We need the cable half of the AC connector for our microinverters: a round, three-pole, watertight socket that an installer wires on the roof. It joins the grid cable to the inverter's lead, at 230 V, 50 Hz and 16 A continuous. He has a stripper, a cross-head screwdriver and an open spanner, nothing special. Cables are round rubber, 10 to 14 mm, with flexible cores of 1.5 to 4 mm². We'll need 200,000 a year. It's a middle-priced product: it must not feel cheap, but we can't gold-plate it.

The plug already exists, so its face is fixed. Three equal 3 mm pins sit on a 9 mm circle, 120° apart, inside a round shroud of 16.6 mm inside and 19.1 mm outside. Pins and shroud reach up to 19 mm behind our front face. Two opposite latch tongues need ways 7.5 and 5.5 mm wide at the mouth, the wide one on the earth pin's side, within a 22.4 mm circle and 15 mm deep. They catch in openings 4.8 mm wide, from 8 to 12 mm behind our front face.

It hangs outdoors on its cable for years: IP68 when mated, -40 to +85 °C. Keep it under 100 mm long, 40 mm across and 70 g, so it tucks behind a panel. It has to survive an 80 N pull on the cable, and plugging in or out should stay under 100 N. Earth makes first and breaks last. No finger may reach live metal, creepage between poles is at least 4 mm, and nobody should be able to open it or unplug it without a tool.

## Design

## What the roof and the plug demand

The plug fixes the front end: a well for its shroud, a tower inside that shroud, and sockets on a 9 mm circle. Pole centres are therefore only 4.5 × √3 = 7.8 mm apart, and that must hold a terminal for 4 mm² and the insulation.

The load cases are:
- 80 N on the cable, which must pass through the housing and not the copper cores
- up to 100 N at the plug face when mating
- 16 A continuous through each live pole
- the installer's torque. I set 0.8 N·m on an M3.5 terminal screw, as IEC 60999 asks, and 2.5 N·m on the gland nut.

Water can enter at three places: round the cable, round the plug, and wherever the housing opens for wiring.

## Getting a screwdriver to three terminals

| Choice | Option | What settles it |
|---|---|---|
| Wiring | Crimped contacts | Needs a crimping tool that the installer lacks |
| | One-piece housing with screw holes in its wall | Three more openings to seal on site |
| | **Terminal insert that draws out of a sleeve** | Screws are open to view; one O-ring seals the joint |
| Holding the insert | Threaded ring | Another piece, and another joint to tighten on the roof |
| | **Two spring hooks** | Click in, and need a screwdriver to free |
| Cable seal | Plain rubber ring, squeezed endwise | See below |
| | **Rubber sleeve closed by a fingered collet** | Fingers move 2 mm inward, so one seal covers the range |
| Tower seal's groove | Cut into a one-piece tower | It lies inside the well, where no side steel can reach |
| | **Open seat closed by a welded cap** | The seat is formed by one-piece steel |

A plain ring of 21 mm outside and 14.6 mm inside must shorten to (21² − 14.6²)/(21² − 10²) = 67% of its length just to touch a 10 mm cable. It has no pressure left for sealing or grip.

## Closing on 10 mm and still passing 14 mm

The seal has a 12.4 mm land, 2.8 mm long. It stretches over a 14 mm cable. Behind the land, inside the rigid hub, the bore is at least 14.2 mm.

Eighteen collet fingers surround the rubber. The nut's 35° cone meets their knees 3.4 mm before the nut is home, which leaves just over two turns of M26 × 1.5. The fingers bend about 2 mm inward at their knees and a little less over the land, where the displaced rubber also bulges inward. The free bore closes to an estimated 8.5 mm, still to be tested. A pull on the cable draws the knees further into the cone.

Four lugs on the collet drop into a crown of 16 gaps on the neck, so the turning nut cannot twist the cable. The seal's 2.4 mm foot has 1.9 mm of room between hub and seat. That squeezes it by a fifth before the collet's ring bears on the crown.

## Three terminals 7.8 mm apart

Each contact has a 6.4 mm barrel. The rooms round the barrels leave 0.9 mm of polyamide at the thinnest. The contacts sit 3 mm inside the block's rear face, so creepage there is 3 + 0.9 + 3 = 6.9 mm. Under the tower's cap it is 4.3 mm between pin holes, which is the least.

The wire bore is 3.2 mm across and 7.5 mm deep. It lies 0.6 mm off centre, away from the screw, which lengthens the thread from 1.6 to 2.2 mm. At 0.8 N·m the screw pushes with about 0.8/(0.2 × 0.0035) = 1,140 N, so the thread sees 1,140/(π × 3.5 × 2.2) = 47 MPa. Run right in, the screw's tip stops 0.3 mm above the bore's floor, or 0.7 mm at the centre of the small dimple that the tapping drill leaves. A 1.5 mm² core spread over the bore is 1.5/3.2 = 0.47 mm thick, so it is still clamped.

At the front, a slit makes two tines round a 2.8 mm socket. Their section is 5.5 mm², which gives 16/5.5 = 2.9 A/mm². Each tine spreads 0.2 mm on a 3 mm pin, with an estimated 10 N. Its two edges beside the slit then touch the pin only 0.81 mm from the slit's middle plane, so together they press with 10 × 1.5/0.81 = 18.5 N. The earth contact is 1.5 mm longer at the front. The line and neutral sockets lie 8 mm behind the cap's front face, whose holes narrow to 3.4 mm.

## Two O-rings without a seam under them

The body O-ring, 24 × 2, sits on a 25 mm seat in a 28.1 mm bore. The gap is 1.55 mm, a squeeze of about a fifth. The seat is open at the rear, and a step in the sleeve closes it. The latch windows lie forward of the ring, so they are outside the sealed room. The mouth there is 29 mm, so the ring passes them unsqueezed.

The face O-ring, 14 × 1.5, sits on a 14.3 mm seat. The plug's shroud leaves it 1.15 mm and squeezes it by about 22%. Because the squeeze is radial, play in the plug's latch does not open it.

## Hooks that a pull draws deeper

The two arms are 2.5 mm thick in the middle and thinner at their edges, so their outer skin lies about 1.34 mm from the neutral axis. The hooks' corners clear the sleeve when pressed in by 1.1 mm. Bending so far over about 15.5 mm strains the skin by 3 × 1.34 × 1.1/15.5² = 1.8%. Arms of 3 mm would reach 2.2%, and might not spring back fully. Pressing an arm in takes an estimated 7 N when damp and 22 N when dry. The hook faces lean 20°, so a pull forces them outward. At 80 N the two faces, 4.1 × 0.9 mm each, carry 80/7.4 = 11 MPa. The leaning hooks cost about 0.5 mm of end play, which the radial O-ring tolerates. Two keys stop the insert turning.

If the arms give, the live terminals come out of the sleeve, and unplugging may pull with up to 100 N. The faces lie 2 mm outside the arms' middle. Each arm has a section of 18 mm² and a section modulus of 6.3 mm³, so it then carries 50 × 2/6.3 + 50/18 = 19 MPa. I take 25 MPa as the strength of damp PA6 at +85 °C, an estimate that a warm pull test must confirm. Neither this sum nor the strain above counts the outer corner at each arm's root, which is sharp and on the stretched side. The model doesn't round it yet, and it needs a radius like the 0.6 mm one inside. Arms of 1.4 mm would bend at 41 MPa. The thick arms need their length to hold the strain down, and it leaves 6 mm free under the brief's 100 mm.

Over the arms' roots the flange is 2.4 mm thick, twice its thickness elsewhere. The pull acts 2.35 mm outside the nose's wall there, and bends a 10 mm width of flange at 50 × 2.35/9.6 = 12 MPa.

## Pieces and how 200,000 a year are made

| Piece | Material | Process | What it asks of the shape |
|---|---|---|---|
| Sleeve | PA6 V0 | Injection moulding, two axial cores, two slides | Drafted bores, no seam on the seal faces |
| Insert | PA6 V0 | Injection moulding with slides | Cored walls, steel room under the arms |
| Tower cap | PA6 V0 | Injection moulding, ultrasonic weld | Stepped pegs; parted at the rear face |
| Cap nut | PA6 V0 | Injection moulding, unscrewing core | Drafted flats |
| Collet | PA6 V0 | Injection moulding, two halves | Fingers lean only inward, slots open along the pull |
| Cable seal | Silicone | Compression moulding | Parted at the foot's shoulder, off the sealing faces |
| 2 socket contacts, 1 earth contact | Phosphor bronze, silver plated | Cold heading, then grooving, drilling, tapping and slitting | Concentric steps for the header; barb grooves and socket relief are cut afterwards |

At 600,000 contacts a year, turning loses: over a third of a 6.4 mm bar would become chips along the 4.3 mm stem alone.

Bought parts are three M3.5 × 5.2 steel terminal screws with a domed point, and the two silicone O-rings.

## From bench to roof

1. Weld the cap to the tower while the polyamide is dry.
2. Press the contacts in from the rear, to their shoulders. Two barbs hold each one.
3. Start the screws. Tightened, their heads lie in wells and also pin the contacts.
4. Fit both O-rings, and snap the seal into the collet.
5. On the roof, thread nut, collet with seal, and sleeve onto the cable. Wire the insert, click it into the sleeve, seat the gland and tighten the nut.

## Verdict against the brief

| Target | Verdict |
|---|---|
| Under 100 mm long, 40 mm across | Met: 90.8 mm with the nut home, about 94 mm on a 14 mm cable; 35 mm across |
| Under 70 g | Met: at most 64 g |
| Fit to the plug | Met in size: well 19.8 mm deep for a reach of 19 mm; latch ways 15 mm deep, openings 8 to 12 mm behind the front |
| Installer's own tools | Met for wiring: cross-recess screws, and 29.7 mm flats for a 30 mm spanner; freeing both hooks with a cross-head screwdriver is still to be tried |
| 16 A continuous | 2.9 A/mm² in the tines; about 0.4 W lost is an estimate, temperature rise to be tested |
| Cores of 1.5 to 4 mm² | Met in size: a flexible 4 mm² core is at most 3 mm across, the bore 3.2 mm; the hold on 1.5 mm² needs a pull test |
| Cables of 10 to 14 mm | Met in size; sealing to be tested at both ends |
| 80 N on the cable | Not yet shown for the hook arms: 40 × 2/6.3 + 40/18 = 15 MPa, under two thirds of the 25 MPa estimated for damp PA6 at +85 °C, to be confirmed warm, but without the sharp corners at their roots, which must be rounded first; gland grip on 10 mm is estimated at 100 N, to be tested |
| Mating under 100 N | To be tested; the tines take about 6 × 18.5 × 0.3 = 33 N, the O-ring and latches come on top |
| Earth first and last | Met, by 1.5 mm |
| No finger on live metal | Met: 8 mm behind the cap's face, whose holes narrow to 3.4 mm |
| Creepage of 4 mm | Met: 4.3 mm at the least |
| Tool needed to open or unplug | Met for the insert's hooks and the plug's tongues, which lie in recessed windows under 5 mm wide; not met for the gland nut, as a strong hand may undo 2.5 N·m; it needs a catch on the sleeve that holds it anywhere in its last 3.4 mm and yields only to a tool, which changes both moulds |
| IP68, -40 to +85 °C | To be tested; IP68 holds only with a cable fitted and the plug mated or the face capped; the buyer must still name depth and time |
| Years outdoors | Not shown: the PA6 V0 needs a UV-stabilised grade, named and weathered before release |
| Middle price | Not costed; moulds, plated contacts and assembly must be priced before release |

The weak spot is the thickest cable. It needs an estimated push of 30 to 50 N through the seal, and the nut comes tight about 3 mm short of home. The fingers may be strained by up to 6% there and keep some set, so a gland used on 14 mm may not open fully again. That stays open: either the fingers become longer or thinner, or the buyer agrees to a new collet whenever such a gland is reopened. I have no answer yet.

## A nut that hands can open

The model that follows still has the nut without its catch. That holds up release, as the nut holds the cable and its seal.

design.py (build123d, millimetres) builds the pieces and their assembly, and ends with product, the parts list, where each made piece names the folder of its shop programs. Its other words: bodies: what moves as one, the first standing still; joins: how the copies of a body hold; joints: a tree, each at 0 in the pose drawn; after: joints that move first; holds_by: the pair that keeps a setting, or hand, or load; flexible: thin and springy; stops: copies that meet at the end of a range; order: each copy with the way it comes from, and how far; show: about six seconds of the product at work; stands: false if it is held, hung or bolted down; comes_out: pulls right out; bends: pressed aside as the other moves; seat: steadied by a rider; limbs: a latch, tab or flap that bends as part of its piece; yearly: how many are made in a year; spec: the ratings, loads, sizes and flows of such a product; tools: tool points with their payload.

FILE: design.py
from math import cos, radians, sin, tan

from build123d import *


# Every piece is built along Z, toward the plug. Sleeve and insert count from the sleeve's shoulder.
draft = 0.6
slope = tan(radians(draft))
play, edge, lean = 0.15, 0.25, 0.1  # lean: the draft of a short face
sides = (Rot(Z=0), Rot(Z=180))

# Sleeve
sleeve_d, sleeve_l = 35, 47
waist = [(16.1, lean), (15.7, 3.5), (16.2, 9), (16.8, 17), (16.9, 24), (16.6, 30), (16.9, 40), (sleeve_d / 2, 45)]
thread_d, pitch, thread_l, thread_h, thread_turns = 26, 1.5, 8.7, 0.8, 6  # M26 x 1.5, ISO 261 fine
thread_play, run_in, run_out = 0.4, 1.1, 1.4  # the play comes off the neck; a relief lets the nut reach the shoulder
crest_r = (thread_d - thread_play) / 2
neck_l, crown_d, neck_bore = 11.5, 23.8, 21
teeth, tooth_h, tooth_w = 16, 1.6, 3.5
seat_z, bead_r, bead_h, cable_hole, wall = -6.8, 9, 0.3, 14.6, 2.2
flats_af, flat_from, flat_to, notch_af, notch_from = 32.4, 12, 44, 33.8, 39
label_r, label_from, label_to = 16.4, 9, 24
window_w, window_from, window_to = 4.6, 28.4, 31.1
rake = 20  # hooks and catch bars lean, so that a pull draws the hooks deeper into the windows
bar_r, bar_to, ramp_r, ramp_to = 16, 33, 15.4, 38
chamber_d, seal_bore, mouth_bore, lead_from = 26.2, 28.1, 29, 26.8
key_r, key_from, key_lead, key_flare = 15.5, 41, 2, 1

# Insert
nose_d, nose_to, rim_t = 27.6, 68, 1.2
flange_d, flange_t = 33.5, 1.2
floor_z = sleeve_l + flange_t
tube_d, rib_t, blend = 22, 1.6, 1.2
channel_d, channel_w, rail_t = 25.2, 10, 1.2
catch_w, catch_from, catch_to = 4.8, 56, 60
well_d, tongue_ws, tongue_d, tongue_from = 19.4, (7.5, 5.5), 22.4, 53
tower_d, tower_to, pin_hole = 16.3, 63.4, 3.4  # the plug's shroud is 16.6 inside and 19.1 outside
face_ring, face_cord, face_groove_d, face_groove_w = 14, 1.5, 14.3, 2  # the shroud squeezes this O-ring radially by 22%
cap_t, cap_land, coring_d, coring_r, peg_l, weld_l, weld_grip = 1.6, 1, 2.4, 4.8, 2, 0.8, 0.2
block_from, block_d, lobe_d, block_w, block_h = 10.5, 20, 9.2, 7.8, 5.6
collar_from, collar_to, recess_d, column_r, spigot_from = 21.3, 27.5, 22, 3.8, 45
body_ring, body_cord, groove_d, groove_w = 24, 2, 25, 2.8  # this O-ring is stretched by 4% and squeezed by a fifth
web_z = collar_to - wall
step_z = web_z - groove_w
arm_r, arm_t, arm_w, arm_gap, arm_blend = 14.3, 2.5, 8, 1.6, 0.6  # arm_gap: the travel to the back stop
arm_from, hook_r, hook_land = 28.7, 15.4, 0.4
hook_z, release = window_to - play, 4.6  # release: degrees that an arm is pressed in
pole_r, contact_z = 4.5, 13.5
# Earth, line, neutral: each contact's rear end, with X along its screw
poles = [Location((pole_r * cos(radians(at)), pole_r * sin(radians(at)), contact_z), (0, 0, facing))
         for at, facing in ((0, 0), (120, 90), (240, 270))]

# Socket contacts for 3 mm pins, with pillar terminals to IEC 60999 for 1.5 to 4 mm2
contact_l, earth_lead, barrel_d, barrel_l = 43.5, 1.5, 6.4, 9.5
earth_l = contact_l + earth_lead
contact_ls = (earth_l, contact_l, contact_l)
seat_d, barb_d, barb_root = 5.6, 5.8, 5.3  # seat_d is the insert's bore, into which the barbs bite
barbs, barb_pitch, barb_gap, barb_lead = 2, 2, 1.3, 1.5
barbs_to = barrel_l + barbs * barb_pitch
stem_d, socket_d, socket_l, socket_lead, land_l, relief_d = 4.3, 2.8, 10, 0.35, 2, 3.1
slit_w, slit_l = 1.2, 19  # the pin bears on four lines beside the slit, and spreads each of two tines by 0.2 with 10 N
wire_d, wire_l, funnel_d, drill_angle = 3.2, 7.5, 4.6, 118
wire_off = 0.6  # the wire bore lies away from the screw, for a longer thread
screw_d, screw_l, screw_pitch, screw_z, screw_hole = 3.5, 5.2, 0.6, 4, 5.4  # M3.5 takes 0.8 N m to IEC 60999; the hole takes the head
head_d, head_top, head_h, point_d, point_l, point_dome = 5, 3.4, 1.8, 2.8, 1.2, 0.5
tap_l, core_d = 4, screw_d - screw_pitch
core_l = tap_l + 1.5 * screw_pitch
tip_open, screw_tip, tip_shut = wire_d / 2 - wire_off, -0.7, -1.9  # the tip above the axis: bore clear; as on a 4 mm2 core; run right in

# Cap nut, from its mouth
nut_d, nut_l, nut_af = 31.8, 22.8, 29.7  # for a 30 mm spanner, ISO 691
skirt_l, hex_to, dome_from, dome_d, dome_r, face_d, lip_t = 5, 14.6, 15.6, 27.2, 9, 17.6, 2.5
nut_lead, nut_thread_l, cone_from, cone_d = 0.7, 12, 14, 23.6  # the fingers' knees stay on the cone until the nut is home

# Collet and cable seal, from the face that bears on the crown
ring_d, ring_t, hub_l, lugs = 23, 1, 2.8, 4
hub_d = neck_bore - 2 * play
fingers, finger_t, knee_t, slot_w = 18, 0.9, 0.7, 1  # a finger thins toward its knee
root_r, knee_r, knee_z, tip_r, tip_z = 10.4, 9.4, -9.6, 7.1, -11
seal_id, seal_from, foot_l = 12.4, -10, 2.4  # for cables of 10 to 14: the bore stretches over the thickest and closes to about 8.5
land_from, land_to = -8.8, -6  # the bore is narrow only where the fingers can give
claw_r, claw_w = 8.7, 0.9  # a claw under each slot keeps the seal in the collet

collet_gap, nut_gap = 19, 55
gland_z = -neck_l - collet_gap


def half(*corners):
    """A half section through (radius, z) corners."""
    with BuildSketch(Plane.XZ, mode=Mode.PRIVATE) as section:
        Polygon(*corners, align=None)
    return section.sketch


def whole(*corners):
    """A section through (x, z) corners and their mirror images."""
    return half(*corners, *[(-x, z) for x, z in reversed(corners)])


def point(d):
    """The length of a drill's point."""
    return d / 2 / tan(radians(drill_angle / 2))


def tooth(inner, outer, z):
    """One gap of the crown, or one lug of the collet."""
    with BuildPart(mode=Mode.PRIVATE) as wedge:
        with BuildSketch(Plane.YZ.offset(inner)):
            Polygon((-tooth_w / 2, z), (tooth_w / 2, z), (edge, z + tooth_h), (-edge, z + tooth_h), align=None)
        extrude(amount=outer - inner)
    return wedge.part


def raked(r, edge_r, edge_z):
    """The corner at radius r of a catch face that starts from the given edge."""
    return r, edge_z + (r - edge_r) * tan(radians(rake))


def sleeve_room():
    # The wiring chamber; a step closes the O-ring's groove, and a cone leads the ring into its bore
    chamber, neck, way = chamber_d / 2 - slope * (step_z - wall), neck_bore / 2, rib_t / 2 + play
    with BuildPart(mode=Mode.PRIVATE) as room:
        revolve(half((0, seat_z), (cable_hole / 2, seat_z), (cable_hole / 2 + lean, seat_z + wall), (neck - 1, seat_z + wall),
                     (neck - lean, seat_z + wall + 1), (neck, wall - 1), (neck + 1, wall), (chamber - 1, wall), (chamber, wall + 1),
                     (chamber_d / 2, step_z), (seal_bore / 2 - slope * (lead_from - step_z), step_z), (seal_bore / 2, lead_from),
                     (mouth_bore / 2, window_from - edge), (mouth_bore / 2 + play, sleeve_l - 1), (hook_r, sleeve_l), (0, sleeve_l)), Axis.Z)
        # Two keyways, flared at the mouth
        extrude(whole((way, key_from - edge), (way, sleeve_l - key_lead), (way + key_flare, sleeve_l)), key_r + play, both=True)
    return room.part


def thread_groove():
    """One turn of the neck's thread, in the ISO profile."""
    root, out = crest_r - thread_h, crest_r + lean
    mouth = pitch / 8 + (out - root) * tan(radians(30))
    with BuildPart(mode=Mode.PRIVATE) as groove:
        sweep(half((root, -pitch / 8), (out, -mouth), (out, mouth), (root, pitch / 8)), Edge.make_helix(pitch, pitch, root), is_frenet=True)
    return groove.part


def make_sleeve():
    with BuildPart() as sleeve:
        with BuildSketch(Plane.XZ):
            with BuildLine():
                Spline(*waist, tangents=[(-0.2, 1), (0, 1)])
                Polyline(waist[-1], (sleeve_d / 2, sleeve_l - edge), (sleeve_d / 2 - edge, sleeve_l), (0, sleeve_l), (0, seat_z),
                         (bead_r - 2 * bead_h, seat_z), (bead_r, seat_z - bead_h), (bead_r + 2 * bead_h, seat_z),
                         (neck_bore / 2 - lean, seat_z), (neck_bore / 2, -neck_l), (crown_d / 2 - lean, -neck_l),
                         (crown_d / 2, -thread_l - run_in), (crest_r, -thread_l), (crest_r, -run_out - 2 * edge),
                         (crown_d / 2, -run_out), (crown_d / 2, 0), waist[0])
            make_face()
        revolve(axis=Axis.Z)
        with Locations(*[Pos(Z=-run_out / 2 - (k + 1) * pitch) * Rot(Z=90) for k in range(thread_turns)]):
            add(thread_groove(), mode=Mode.SUBTRACT)
        add(sleeve_room(), mode=Mode.SUBTRACT)
        with PolarLocations(0, teeth, 180 / teeth):
            add(tooth(cable_hole / 2, thread_d / 2, -neck_l), mode=Mode.SUBTRACT)
        # Each side: a flat, the latch window, its catch bar and the ramp for a screwdriver; a notch above and below
        flat, inside, out = flats_af / 2, chamber_d / 2, sleeve_d / 2 + 1
        for turn in sides:
            extrude(turn * half((out, flat_from), (flat, window_from - 2), (flat, flat_to), (out, flat_to + lean)),
                    sleeve_d / 2, both=True, mode=Mode.SUBTRACT)
            extrude(turn * half((inside, window_from), (out, window_from), (out, ramp_to), (bar_r, ramp_to), (ramp_r, bar_to + 1), (bar_r, bar_to),
                                *[raked(r, mouth_bore / 2, window_to) for r in (bar_r, inside)]), window_w / 2, both=True, mode=Mode.SUBTRACT)
            extrude(turn * Rot(Z=90) * half((out, notch_from), (notch_af / 2, notch_from), (notch_af / 2, flat_to), (out, flat_to + 1)),
                    sleeve_d / 2, both=True, mode=Mode.SUBTRACT)
        # Sunk field for the ratings
        extrude(Rot(Z=90) * half((out, label_from), (label_r, label_from), (label_r, label_to), (out, label_to + 1)),
                sleeve_d / 2, both=True, mode=Mode.SUBTRACT)
    return sleeve.part


def contact_rooms():
    # For each contact: the barrel's room, a shoulder, the barbs' seat and room for the tines to spread
    rear, barrel = block_from - contact_z, barrel_d / 2 + lean
    with BuildPart(mode=Mode.PRIVATE) as rooms:
        for pole, length in zip(poles, contact_ls):
            front = length + 2 * edge
            revolve(pole * half((0, rear), (barrel + slope * (barrel_l - rear), rear), (barrel, barrel_l), (seat_d / 2, barrel_l), (seat_d / 2, barbs_to),
                                (seat_d / 2 - slope * (front - barbs_to), front), (0, front)), Axis(pole.position, (0, 0, 1)))
    return rooms.part


def plug_room():
    # The well round the tower, with the face O-ring's seat, ways for the plug's latches, pin holes and coring
    seat_from = tower_to - face_groove_w
    with BuildPart(mode=Mode.PRIVATE) as room:
        revolve(half((0, floor_z), (well_d / 2, floor_z), (well_d / 2 + slope * (nose_to - floor_z), nose_to), (0, nose_to)), Axis.Z)
        with BuildSketch(-Plane.XY.offset(nose_to)):
            for width, end in zip(tongue_ws, (Align.MIN, Align.MAX)):
                Rectangle(nose_d, width, align=(end, Align.CENTER))
            Circle(tongue_d / 2, mode=Mode.INTERSECT)
        extrude(amount=nose_to - tongue_from, taper=draft)
        revolve(half((0, floor_z), (tower_d / 2, floor_z), (tower_d / 2 - slope * (seat_from - floor_z), seat_from), (face_groove_d / 2, seat_from),
                     (face_groove_d / 2, tower_to), (0, tower_to)), Axis.Z, mode=Mode.SUBTRACT)
        with BuildSketch(-Plane.XY.offset(tower_to)):
            with Locations(Pos(), *PolarLocations(coring_r, len(poles), 180).local_locations):
                Circle(coring_d / 2)
        extrude(amount=tower_to - floor_z, taper=draft)
        for pole, length in zip(poles, contact_ls):
            front, top = length + 2 * edge, tower_to - contact_z
            revolve(pole * half((0, front), (pin_hole / 2, front), (pin_hole / 2 + slope * (top - front), top), (0, top)), Axis(pole.position, (0, 0, 1)))
    return room.part


def web(width, reach, start, end, taper=draft):
    """A wall that stands out both ways along Y, drafted from the middle."""
    with BuildPart(mode=Mode.PRIVATE) as blade:
        with BuildSketch(Plane.XY.offset(start)):
            Trapezoid(width, reach, 90 - taper, align=(Align.CENTER, Align.MIN))
            mirror(about=Plane.XZ)
        extrude(amount=end - start)
    return blade.part


def nose_recesses():
    """Four pockets between ribs and rails, and at each side a channel with the window for the plug's latch."""
    with BuildPart(mode=Mode.PRIVATE) as cut:
        revolve(half((tube_d / 2, floor_z + lean), (sleeve_d / 2, floor_z), (sleeve_d / 2, nose_to - rim_t + lean),
                     (tube_d / 2, nose_to - rim_t - lean)), Axis.Z)
        Box(2 * sleeve_d, channel_w + 2 * rail_t, 2 * nose_to, mode=Mode.SUBTRACT)
        add(web(rib_t + slope * nose_d, nose_d, 0, nose_to), mode=Mode.SUBTRACT)
        fillet(cut.edges(), blend)
        # The channels start higher, so that the flange is doubled over the roots of the latch arms
        with BuildSketch(Plane.XY.offset(floor_z + flange_t)):
            Rectangle(sleeve_d, channel_w)
            Circle(channel_d / 2, mode=Mode.SUBTRACT)
        extrude(amount=nose_to - floor_z - flange_t)
        with BuildSketch(Plane.XY.offset(catch_from)):
            Rectangle(sleeve_d, catch_w)
            Circle(well_d / 2 + 1, mode=Mode.SUBTRACT)
        extrude(amount=catch_to - catch_from)
    return cut.part


def latch_arms():
    """Two broad arms that spring from the flange; their narrower, raked hooks lie in the sleeve's windows."""
    with BuildPart(mode=Mode.PRIVATE) as between:
        add(web(2 * (arm_r - arm_t), arm_w, 0, sleeve_l - lean, -draft))
        fillet(between.edges().group_by(Axis.Z)[-1], arm_blend)
    with BuildPart(mode=Mode.PRIVATE) as arms:
        extrude(whole((arm_r, arm_from), (hook_r, hook_z - hook_land), (hook_r, hook_z), raked(arm_r - edge, hook_r, hook_z)),
                window_w / 2 - edge, both=True)
        with BuildSketch(Plane.XY.offset(arm_from)):
            Circle(arm_r)
            Rectangle(sleeve_d, arm_w, mode=Mode.INTERSECT)
        extrude(amount=sleeve_l - arm_from)
        add(between.part, mode=Mode.SUBTRACT)
    return arms.part


def make_insert():
    collar, spigot, seat, stop = seal_bore / 2 - play, mouth_bore / 2, groove_d / 2, arm_r - arm_t - arm_gap
    with BuildPart() as insert:
        # Spigot, cut back behind the arms
        revolve(half((0, spigot_from - 4 * lean), (spigot, spigot_from), (spigot, sleeve_l), (0, sleeve_l)), Axis.Z)
        add(web(2 * (stop + edge), nose_d, 0, sleeve_l), mode=Mode.INTERSECT)
        # Stop flange and nose
        revolve(half((0, sleeve_l - 4 * lean), (hook_r, sleeve_l), (flange_d / 2, sleeve_l), (flange_d / 2, floor_z - 2 * lean),
                     (nose_d / 2, floor_z - lean), (nose_d / 2, nose_to), (0, nose_to)), Axis.Z)
        add(nose_recesses(), mode=Mode.SUBTRACT)
        # Column that carries the contacts
        with BuildSketch(Plane.XY.offset(collar_to)):
            RegularPolygon(pole_r, len(poles))
            offset(amount=column_r)
        extrude(amount=spigot_from - collar_to)
        # Collar: the body O-ring's seat is a free ring of even wall, without a seam
        revolve(half((0, web_z), (recess_d / 2, web_z), (recess_d / 2 + lean, collar_from), (seat - edge, collar_from),
                     (seat, collar_from + 2 * edge), (seat, web_z), (collar - edge, web_z), (collar, web_z + 2 * edge),
                     (collar, collar_to), (0, collar_to + 4 * lean)), Axis.Z)
        # Terminal block: each screw's head lies in a well, and so pins its contact
        with BuildSketch(-Plane.XY.offset(web_z)):
            Circle(pole_r + 2)
            with Locations(*[Pos(Z=-contact_z) * pole for pole in poles]):
                Rectangle(block_h, block_w, align=(Align.MIN, Align.CENTER))
                Circle(lobe_d / 2)
            Circle(block_d / 2, mode=Mode.INTERSECT)
        extrude(amount=web_z - block_from, taper=draft)
        # Cross ribs: one ends in the two pointed keys, the other stops the arms
        add(web(wall, collar - edge, collar_to, sleeve_l))
        extrude(whole((edge, key_from), (rib_t / 2, key_from + key_lead / 2), (rib_t / 2, sleeve_l)), key_r, both=True)
        add(web(2 * stop, rib_t / 2, collar_to, sleeve_l))
        add(latch_arms())
        add(contact_rooms(), mode=Mode.SUBTRACT)
        add(plug_room(), mode=Mode.SUBTRACT)
        with Locations(*[pole * Pos(Z=screw_z) * Rot(Y=90) for pole in poles]):
            Cylinder(screw_hole / 2, block_h, align=(Align.CENTER, Align.CENTER, Align.MIN), mode=Mode.SUBTRACT)
    return insert.part


def make_tower_cap():
    # Closes the face O-ring's groove and leads the pins in; its pegs are ultrasonic shear joints in the tower's coring
    peg = (coring_d + weld_grip) / 2
    with BuildPart() as cap:
        revolve(half((0, 0), (tower_d / 2, 0), (tower_d / 2 - slope * cap_land, cap_land), (tower_d / 2 - 2 * edge, cap_t), (0, cap_t)), Axis.Z)
        for place in PolarLocations(coring_r, len(poles), 180).locations:
            revolve(place * half((0, 0), (0, -peg_l), (peg - weld_grip, -peg_l), (peg - weld_grip, -weld_l - weld_grip), (peg, -weld_l), (peg, 0)),
                    Axis(place.position, (0, 0, 1)))
        for place in PolarLocations(pole_r, len(poles)).locations:
            revolve(place * half((0, 0), (pin_hole / 2, 0), (pin_hole / 2 + slope * cap_land, cap_land), (pin_hole / 2 + 2 * edge, cap_t), (0, cap_t)),
                    Axis(place.position, (0, 0, 1)), mode=Mode.SUBTRACT)
    return cap.part


def nut_room():
    # The lead-in, the thread, and the cone that closes the fingers
    with BuildPart(mode=Mode.PRIVATE) as room:
        revolve(half((0, 0), (thread_d / 2 + 2 * edge, 0), (thread_d / 2, -nut_lead),
                     (thread_d / 2, -nut_thread_l), (cone_d / 2, -cone_from), (cable_hole / 2 + lean, lip_t - nut_l),
                     (cable_hole / 2, edge - nut_l), (0, edge - nut_l)), Axis.Z)
    return room.part


def make_cap_nut():
    with BuildPart() as nut:
        with BuildSketch(Plane.XZ) as section:
            with BuildLine():
                Polyline((face_d / 2, -nut_l), (cable_hole / 2 + edge, -nut_l), (cable_hole / 2, edge - nut_l), (0, edge - nut_l), (0, 0),
                         (nut_d / 2, 0), (nut_d / 2 - slope * hex_to, -hex_to), (dome_d / 2, -dome_from))
                RadiusArc((dome_d / 2, -dome_from), (face_d / 2, -nut_l), dome_r)
            make_face()
            fillet(section.vertices().sort_by_distance((face_d / 2, -nut_l))[0], 2)
        revolve(axis=Axis.Z)
        add(nut_room(), mode=Mode.SUBTRACT)
        flat = nut_af / 2
        for place in PolarLocations(0, 6, 30).locations:
            extrude(place * half((flat, -skirt_l), (nut_d, -skirt_l), (nut_d, -nut_l), (flat - slope * (nut_l - skirt_l), -nut_l)),
                    nut_d / 2, both=True, mode=Mode.SUBTRACT)
    return nut.part


def collet_room():
    """The collet's inside, which the seal fills."""
    with BuildPart(mode=Mode.PRIVATE) as room:
        revolve(half((0, hub_l), (root_r - finger_t + lean, hub_l), (root_r - finger_t, -ring_t), (knee_r - knee_t, knee_z + 0.5),
                     (tip_r + lean, tip_z + 0.5), (tip_r, tip_z), (0, tip_z)), Axis.Z)
    return room.part


def claw(start=-ring_t):
    """The section of a claw in the collet's hub, and of the seal's groove."""
    return half((claw_r, start), (root_r - edge, start), (root_r - edge, hub_l - edge), (claw_r, 0))


def make_collet():
    with BuildPart() as slot:
        with BuildSketch(Plane.YZ.offset(tip_r - 1)):
            with Locations((0, -ring_t)):
                Trapezoid(slot_w, -tip_z, 90 - draft, align=(Align.CENTER, Align.MAX))
        extrude(amount=root_r - tip_r + 2)
    with BuildPart() as barb:
        extrude(claw(), claw_w / 2, both=True)
    with BuildPart() as collet:
        with PolarLocations(0, lugs, 45 + 180 / teeth):
            add(tooth(root_r - finger_t, thread_d / 2, 0))
        Cylinder(ring_d / 2, 2 * hub_l, mode=Mode.INTERSECT)
        with BuildSketch(Plane.XZ) as section:
            Polygon((0, hub_l), (0, tip_z), (tip_r + 0.6, tip_z), (knee_r, knee_z), (root_r, -ring_t), (ring_d / 2, -ring_t),
                    (ring_d / 2, 0), (hub_d / 2, 0), (hub_d / 2 - slope * hub_l, hub_l), align=None)
            fillet(section.vertices().sort_by_distance((knee_r, knee_z))[0], 2)
        revolve(axis=Axis.Z)
        add(collet_room(), mode=Mode.SUBTRACT)
        with PolarLocations(0, fingers):
            add(slot.part, mode=Mode.SUBTRACT)
            add(barb.part)
    return collet.part


def seal_room():
    """The seal's bore beyond its entry cone: the land that grips the cable, then clear of the cable inside the rigid hub."""
    end = hub_l + foot_l
    with BuildPart(mode=Mode.PRIVATE) as room:
        revolve(half((0, land_from), (seal_id / 2, land_from), (seal_id / 2, land_to), (tip_r, -ring_t), (cable_hole / 2, end), (0, end)), Axis.Z)
    return room.part


def make_cable_seal():
    foot, end = neck_bore / 2, hub_l + foot_l
    with BuildPart() as seal:
        add(collet_room())
        split(bisect_by=Plane.XY.offset(seal_from))
        revolve(claw(), Axis.Z, mode=Mode.SUBTRACT)
        revolve(half((0, hub_l), (foot, hub_l), (foot, end - 2 * edge), (foot - 2 * edge, end), (0, end)), Axis.Z)
        revolve(half((0, seal_from), (tip_r + lean, seal_from), (seal_id / 2, land_from), (0, land_from)), Axis.Z, mode=Mode.SUBTRACT)
        add(seal_room(), mode=Mode.SUBTRACT)
    return seal.part


def make_socket_contact(length=contact_l):
    rings = [corner for z in (barrel_l + k * barb_pitch for k in range(barbs))
             for corner in ((barb_root / 2, z), (barb_root / 2, z + barb_gap), (barb_d / 2, z + barb_gap), (barb_d / 2, z + barb_pitch))]
    floor, land, top = length - socket_l, length - land_l, barrel_d / 2
    with BuildPart() as contact:
        # Barrel, barbs and stem; the socket is relieved from the land that bears on the pin down to its floor
        revolve(half((0, 0), (top, 0), (top, barrel_l), *rings, (stem_d / 2, barbs_to + barb_lead), (stem_d / 2, length),
                     (socket_d / 2 + socket_lead, length), (socket_d / 2, length - 2 * socket_lead), (socket_d / 2, land),
                     (relief_d / 2, land - edge), (relief_d / 2, floor), (0, floor)), Axis.Z)
        with Locations((0, 0, length)):
            Box(barrel_d, slit_w, 2 * slit_l, mode=Mode.SUBTRACT)
        # Wire bore with its funnel, and the tapped hole
        revolve(Pos(X=-wire_off) * half((0, 0), (funnel_d / 2, 0), (wire_d / 2, (funnel_d - wire_d) / 2), (wire_d / 2, wire_l), (0, wire_l + point(wire_d))),
                Axis((-wire_off, 0, 0), (0, 0, 1)), mode=Mode.SUBTRACT)
        revolve(Pos(top, 0, screw_z) * half((0, 0), (0, screw_d / 2), (-tap_l, screw_d / 2), (-tap_l, core_d / 2), (-core_l, core_d / 2),
                                            (-core_l - point(core_d), 0)), Axis((0, 0, screw_z), (1, 0, 0)), mode=Mode.SUBTRACT)
    return contact.part


def make_earth_contact():
    """Longer at the front only, so that earth makes first and breaks last."""
    return make_socket_contact(earth_l)


def make_terminal_screw():
    """A small head with a cross recess, and a smooth domed point that spares the strands."""
    rim = (point_d / 2, point_dome - screw_l)
    with BuildPart() as screw:
        with BuildSketch(Plane.XZ):
            with BuildLine():
                TangentArc((0, -screw_l), rim, tangent=(1, 0))
                Polyline(rim, (point_d / 2, point_l - screw_l - (screw_d - point_d) / 2), (screw_d / 2, point_l - screw_l), (screw_d / 2, 0),
                         (head_d / 2, 0), (head_d / 2, head_h - 2 * edge), (head_top / 2, head_h), (0, head_h), (0, -screw_l))
            make_face()
        revolve(axis=Axis.Z)
        for turn in (Rot(Z=0), Rot(Z=90)):
            extrude(turn * whole((0.5, lean), (1.5, head_h)), 0.3, both=True, mode=Mode.SUBTRACT)
    return screw.part


def make_o_ring(bore, cord):
    with BuildPart() as o_ring:
        Torus((bore + cord) / 2, cord / 2)
    return o_ring.part


height = sleeve_d / 2
along = Pos(Z=height) * Plane.YZ.location
screws = [along * pole * Pos(screw_tip + screw_l, 0, screw_z) * Rot(Y=90) for pole in poles]
nut_turn = 360 * nut_gap / pitch
screw_out, screw_open, screw_shut = (360 * (screw_tip - tip) / screw_pitch for tip in (block_h, tip_open, tip_shut))
drawn_out, arm_root = sleeve_l - block_from + 3, sleeve_l - arm_blend - play

if __name__ == "__main__":
    contact, screw = make_socket_contact(), make_terminal_screw()
    assembly = Compound(children=[
        along * make_sleeve(),  # Sleeve-1
        along * make_insert(),  # Insert-1
        along * Pos(Z=tower_to) * make_tower_cap(),  # Tower cap-1
        along * poles[0] * make_earth_contact(),  # Earth contact-1
        *[along * pole * contact for pole in poles[1:]],  # Socket contact
        *[place * screw for place in screws],  # Terminal screw
        along * Pos(Z=web_z - groove_w / 2) * make_o_ring(body_ring, body_cord),  # Body O-ring-1
        along * Pos(Z=tower_to - face_groove_w / 2) * make_o_ring(face_ring, face_cord),  # Face O-ring-1
        along * Pos(Z=gland_z) * make_cable_seal(),  # Cable seal-1
        along * Pos(Z=gland_z) * make_collet(),  # Collet-1
        along * Pos(Z=-nut_gap) * make_cap_nut(),  # Cap nut-1
    ])

numbers = (1, 2, 3)
contacts = ["Earth contact-1", "Socket contact-1", "Socket contact-2"]
black = {"material": "PA6 V0", "finish": "#33343f plastic"}
product = {
    "name": "Three-pole AC socket connector for a microinverter",
    "yearly": 200000,
    "pieces": {
        # The neck's thread is a modelled helix, smaller than this nominal size by its play
        "Sleeve": {"folder": "sleeve", **black, "threads": [{"male": True, "d": thread_d, "pitch": pitch, "from": [0, 0, -thread_l], "to": [0, 0, -run_out]}]},
        "Insert": {"folder": "insert", **black},
        "Tower cap": {"folder": "tower_cap", **black},
        "Cap nut": {"folder": "cap_nut", **black, "threads": [{"male": False, "d": thread_d, "pitch": pitch, "from": [0, 0, -nut_lead], "to": [0, 0, -nut_thread_l]}]},
        "Collet": {"folder": "collet", **black, "flexible": True},  # only its fingers bend
        "Cable seal": {"folder": "cable_seal", "material": "silicone", "finish": "#dfe2ee rubber"},
        "Socket contact": {"folder": "socket_contact", "material": "phosphor bronze", "finish": "silver"},
        "Earth contact": {"folder": "earth_contact", "material": "phosphor bronze", "finish": "silver"},
        "Terminal screw": {"bought": f"terminal screw M{screw_d} x {screw_l}, class 8.8, cross recess No. 1, domed point", "material": "steel", "finish": "zinc steel",
                           "grams": 0.6, "threads": [{"male": True, "d": screw_d, "pitch": screw_pitch, "from": [0, 0, 0], "to": [0, 0, point_l - screw_l]}]},
        "Body O-ring": {"bought": f"ORING {body_ring}x{body_cord}", "material": "silicone"},
        "Face O-ring": {"bought": f"ORING {face_ring}x{face_cord}", "material": "silicone", "finish": "black rubber"},
    },
    "bodies": {"sleeve": ["Sleeve-1"], "insert": ["Insert-1", "Tower cap-1", "Body O-ring-1", "Face O-ring-1", *contacts],
               "gland": ["Collet-1", "Cable seal-1"], "nut": ["Cap nut-1"], **{f"screw {k}": [f"Terminal screw-{k}"] for k in numbers}},
    "joins": [["Cable seal-1", "Collet-1", "snap"], ["Tower cap-1", "Insert-1", "weld"], *[[copy, "Insert-1", "press"] for copy in contacts]],
    "limbs": [{"name": f"latch {k}", "of": "Insert-1", "at": [arm_root, side * (arm_r - arm_t / 2), height], "axis": [0, 0, side], "range": [0, release],
               "box": [[side * arm_r - arm_t - 2 * edge, -window_w, arm_from - 2 * edge], [side * arm_r + arm_t + 2 * edge, window_w, arm_root]]} for k, side in ((1, 1), (2, -1))],
    "joints": [
        {"name": "draw", "type": "slide", "on": "sleeve", "moves": "insert", "at": [sleeve_l, 0, height], "axis": [1, 0, 0], "range": [0, drawn_out],
         "comes_out": True, "after": {"latch 1": release, "latch 2": release}, "holds_by": ["Insert-1", "Sleeve-1"]},
        {"name": "seat", "type": "slide", "on": "sleeve", "moves": "gland", "at": [-neck_l, 0, height], "axis": [1, 0, 0], "range": [0, collet_gap],
         "comes_out": True},
        # The hand carries the nut to the neck, and only its last 8 mm are screwed
        {"name": "tighten", "type": "screw", "on": "sleeve", "moves": "nut", "at": [0, 0, height], "axis": [1, 0, 0], "pitch": pitch,
         "range": [0, nut_turn], "comes_out": True, "after": {"seat": collet_gap}},
        *[{"name": f"clamp {k}", "type": "screw", "on": "insert", "moves": f"screw {k}", "at": list(place.position),
           "axis": list(-place.z_axis.direction), "pitch": screw_pitch, "range": [screw_out, screw_shut], "comes_out": True, "after": {"draw": drawn_out}}
          for k, place in zip(numbers, screws)],
    ],
    "stops": [{"joint": "draw", "at": 0, "between": ["Insert-1", "Sleeve-1"]},
              {"joint": "seat", "at": collet_gap, "between": ["Collet-1", "Sleeve-1"]},
              {"joint": "tighten", "at": nut_turn, "between": ["Cap nut-1", "Sleeve-1"]}],
    # Over its last 3.4 mm the nut bends the fingers, and these close the seal on the cable; both are drawn free
    "bends": [["Collet-1", "Cap nut-1"]],
    "order": [
        {"put": ["Insert-1"]},
        {"put": ["Tower cap-1"], "from": [1, 0, 0], "travel": 8},
        {"put": contacts, "from": [-1, 0, 0], "travel": 50},
        *[{"put": [f"Terminal screw-{k}"], "from": list(place.z_axis.direction), "travel": 12} for k, place in enumerate(screws, 1)],
        {"put": ["Body O-ring-1"], "from": [-1, 0, 0], "travel": 18},
        {"put": ["Face O-ring-1"], "from": [1, 0, 0], "travel": 8},
        {"put": ["Sleeve-1"], "from": [-1, 0, 0], "travel": 39},
        {"group": "gland", "steps": [{"put": ["Collet-1"]}, {"put": ["Cable seal-1"], "from": [1, 0, 0], "travel": 14}]},
        {"put": ["@gland"], "from": [-1, 0, 0], "travel": 20},
        {"put": ["Cap nut-1"], "from": [-1, 0, 0], "travel": 25},
    ],
    "show": [{"move": {"latch 1": release, "latch 2": release}, "seconds": 0.3}, {"move": {"draw": drawn_out}, "seconds": 0.8},
             *[{"move": {f"clamp {k}": turn for k in numbers}, "seconds": 0.6} for turn in (screw_open, 0)], {"move": {"draw": 0}, "seconds": 0.8},
             {"move": {"latch 1": 0, "latch 2": 0}, "seconds": 0.2}, {"move": {"seat": collet_gap}, "seconds": 0.8},
             {"move": {"tighten": nut_turn}, "seconds": 2.5}],
    # IP68 holds only on a cable and mated or capped: the plug's shroud slides over the face O-ring, and carries the latch that swap names
    "spec": {"volts": 230, "amps": 16, "hz": 50, "ka": 1.5, "watts_lost": 0.4, "ip": 68, "grams": 64, "size": [None, sleeve_d, sleeve_d],
             "swap": {"pull": [-1, 0, 0], "grip": "Sleeve-1", "release": "latch", "live": False, "tools": True},
             "mates": [["Insert-1", "three-pole microinverter plug face", [nose_to, 0, height], [1, 0, 0]]],
             "loads": [{"joint": "tighten", "newton_metres": 2.5}, *[{"joint": f"clamp {k}", "newton_metres": 0.8} for k in numbers],
                       {"on": "Insert-1", "newtons": 80, "way": [1, 0, 0], "at": [nose_to, 0, height]}]},
    "stands": False,
}
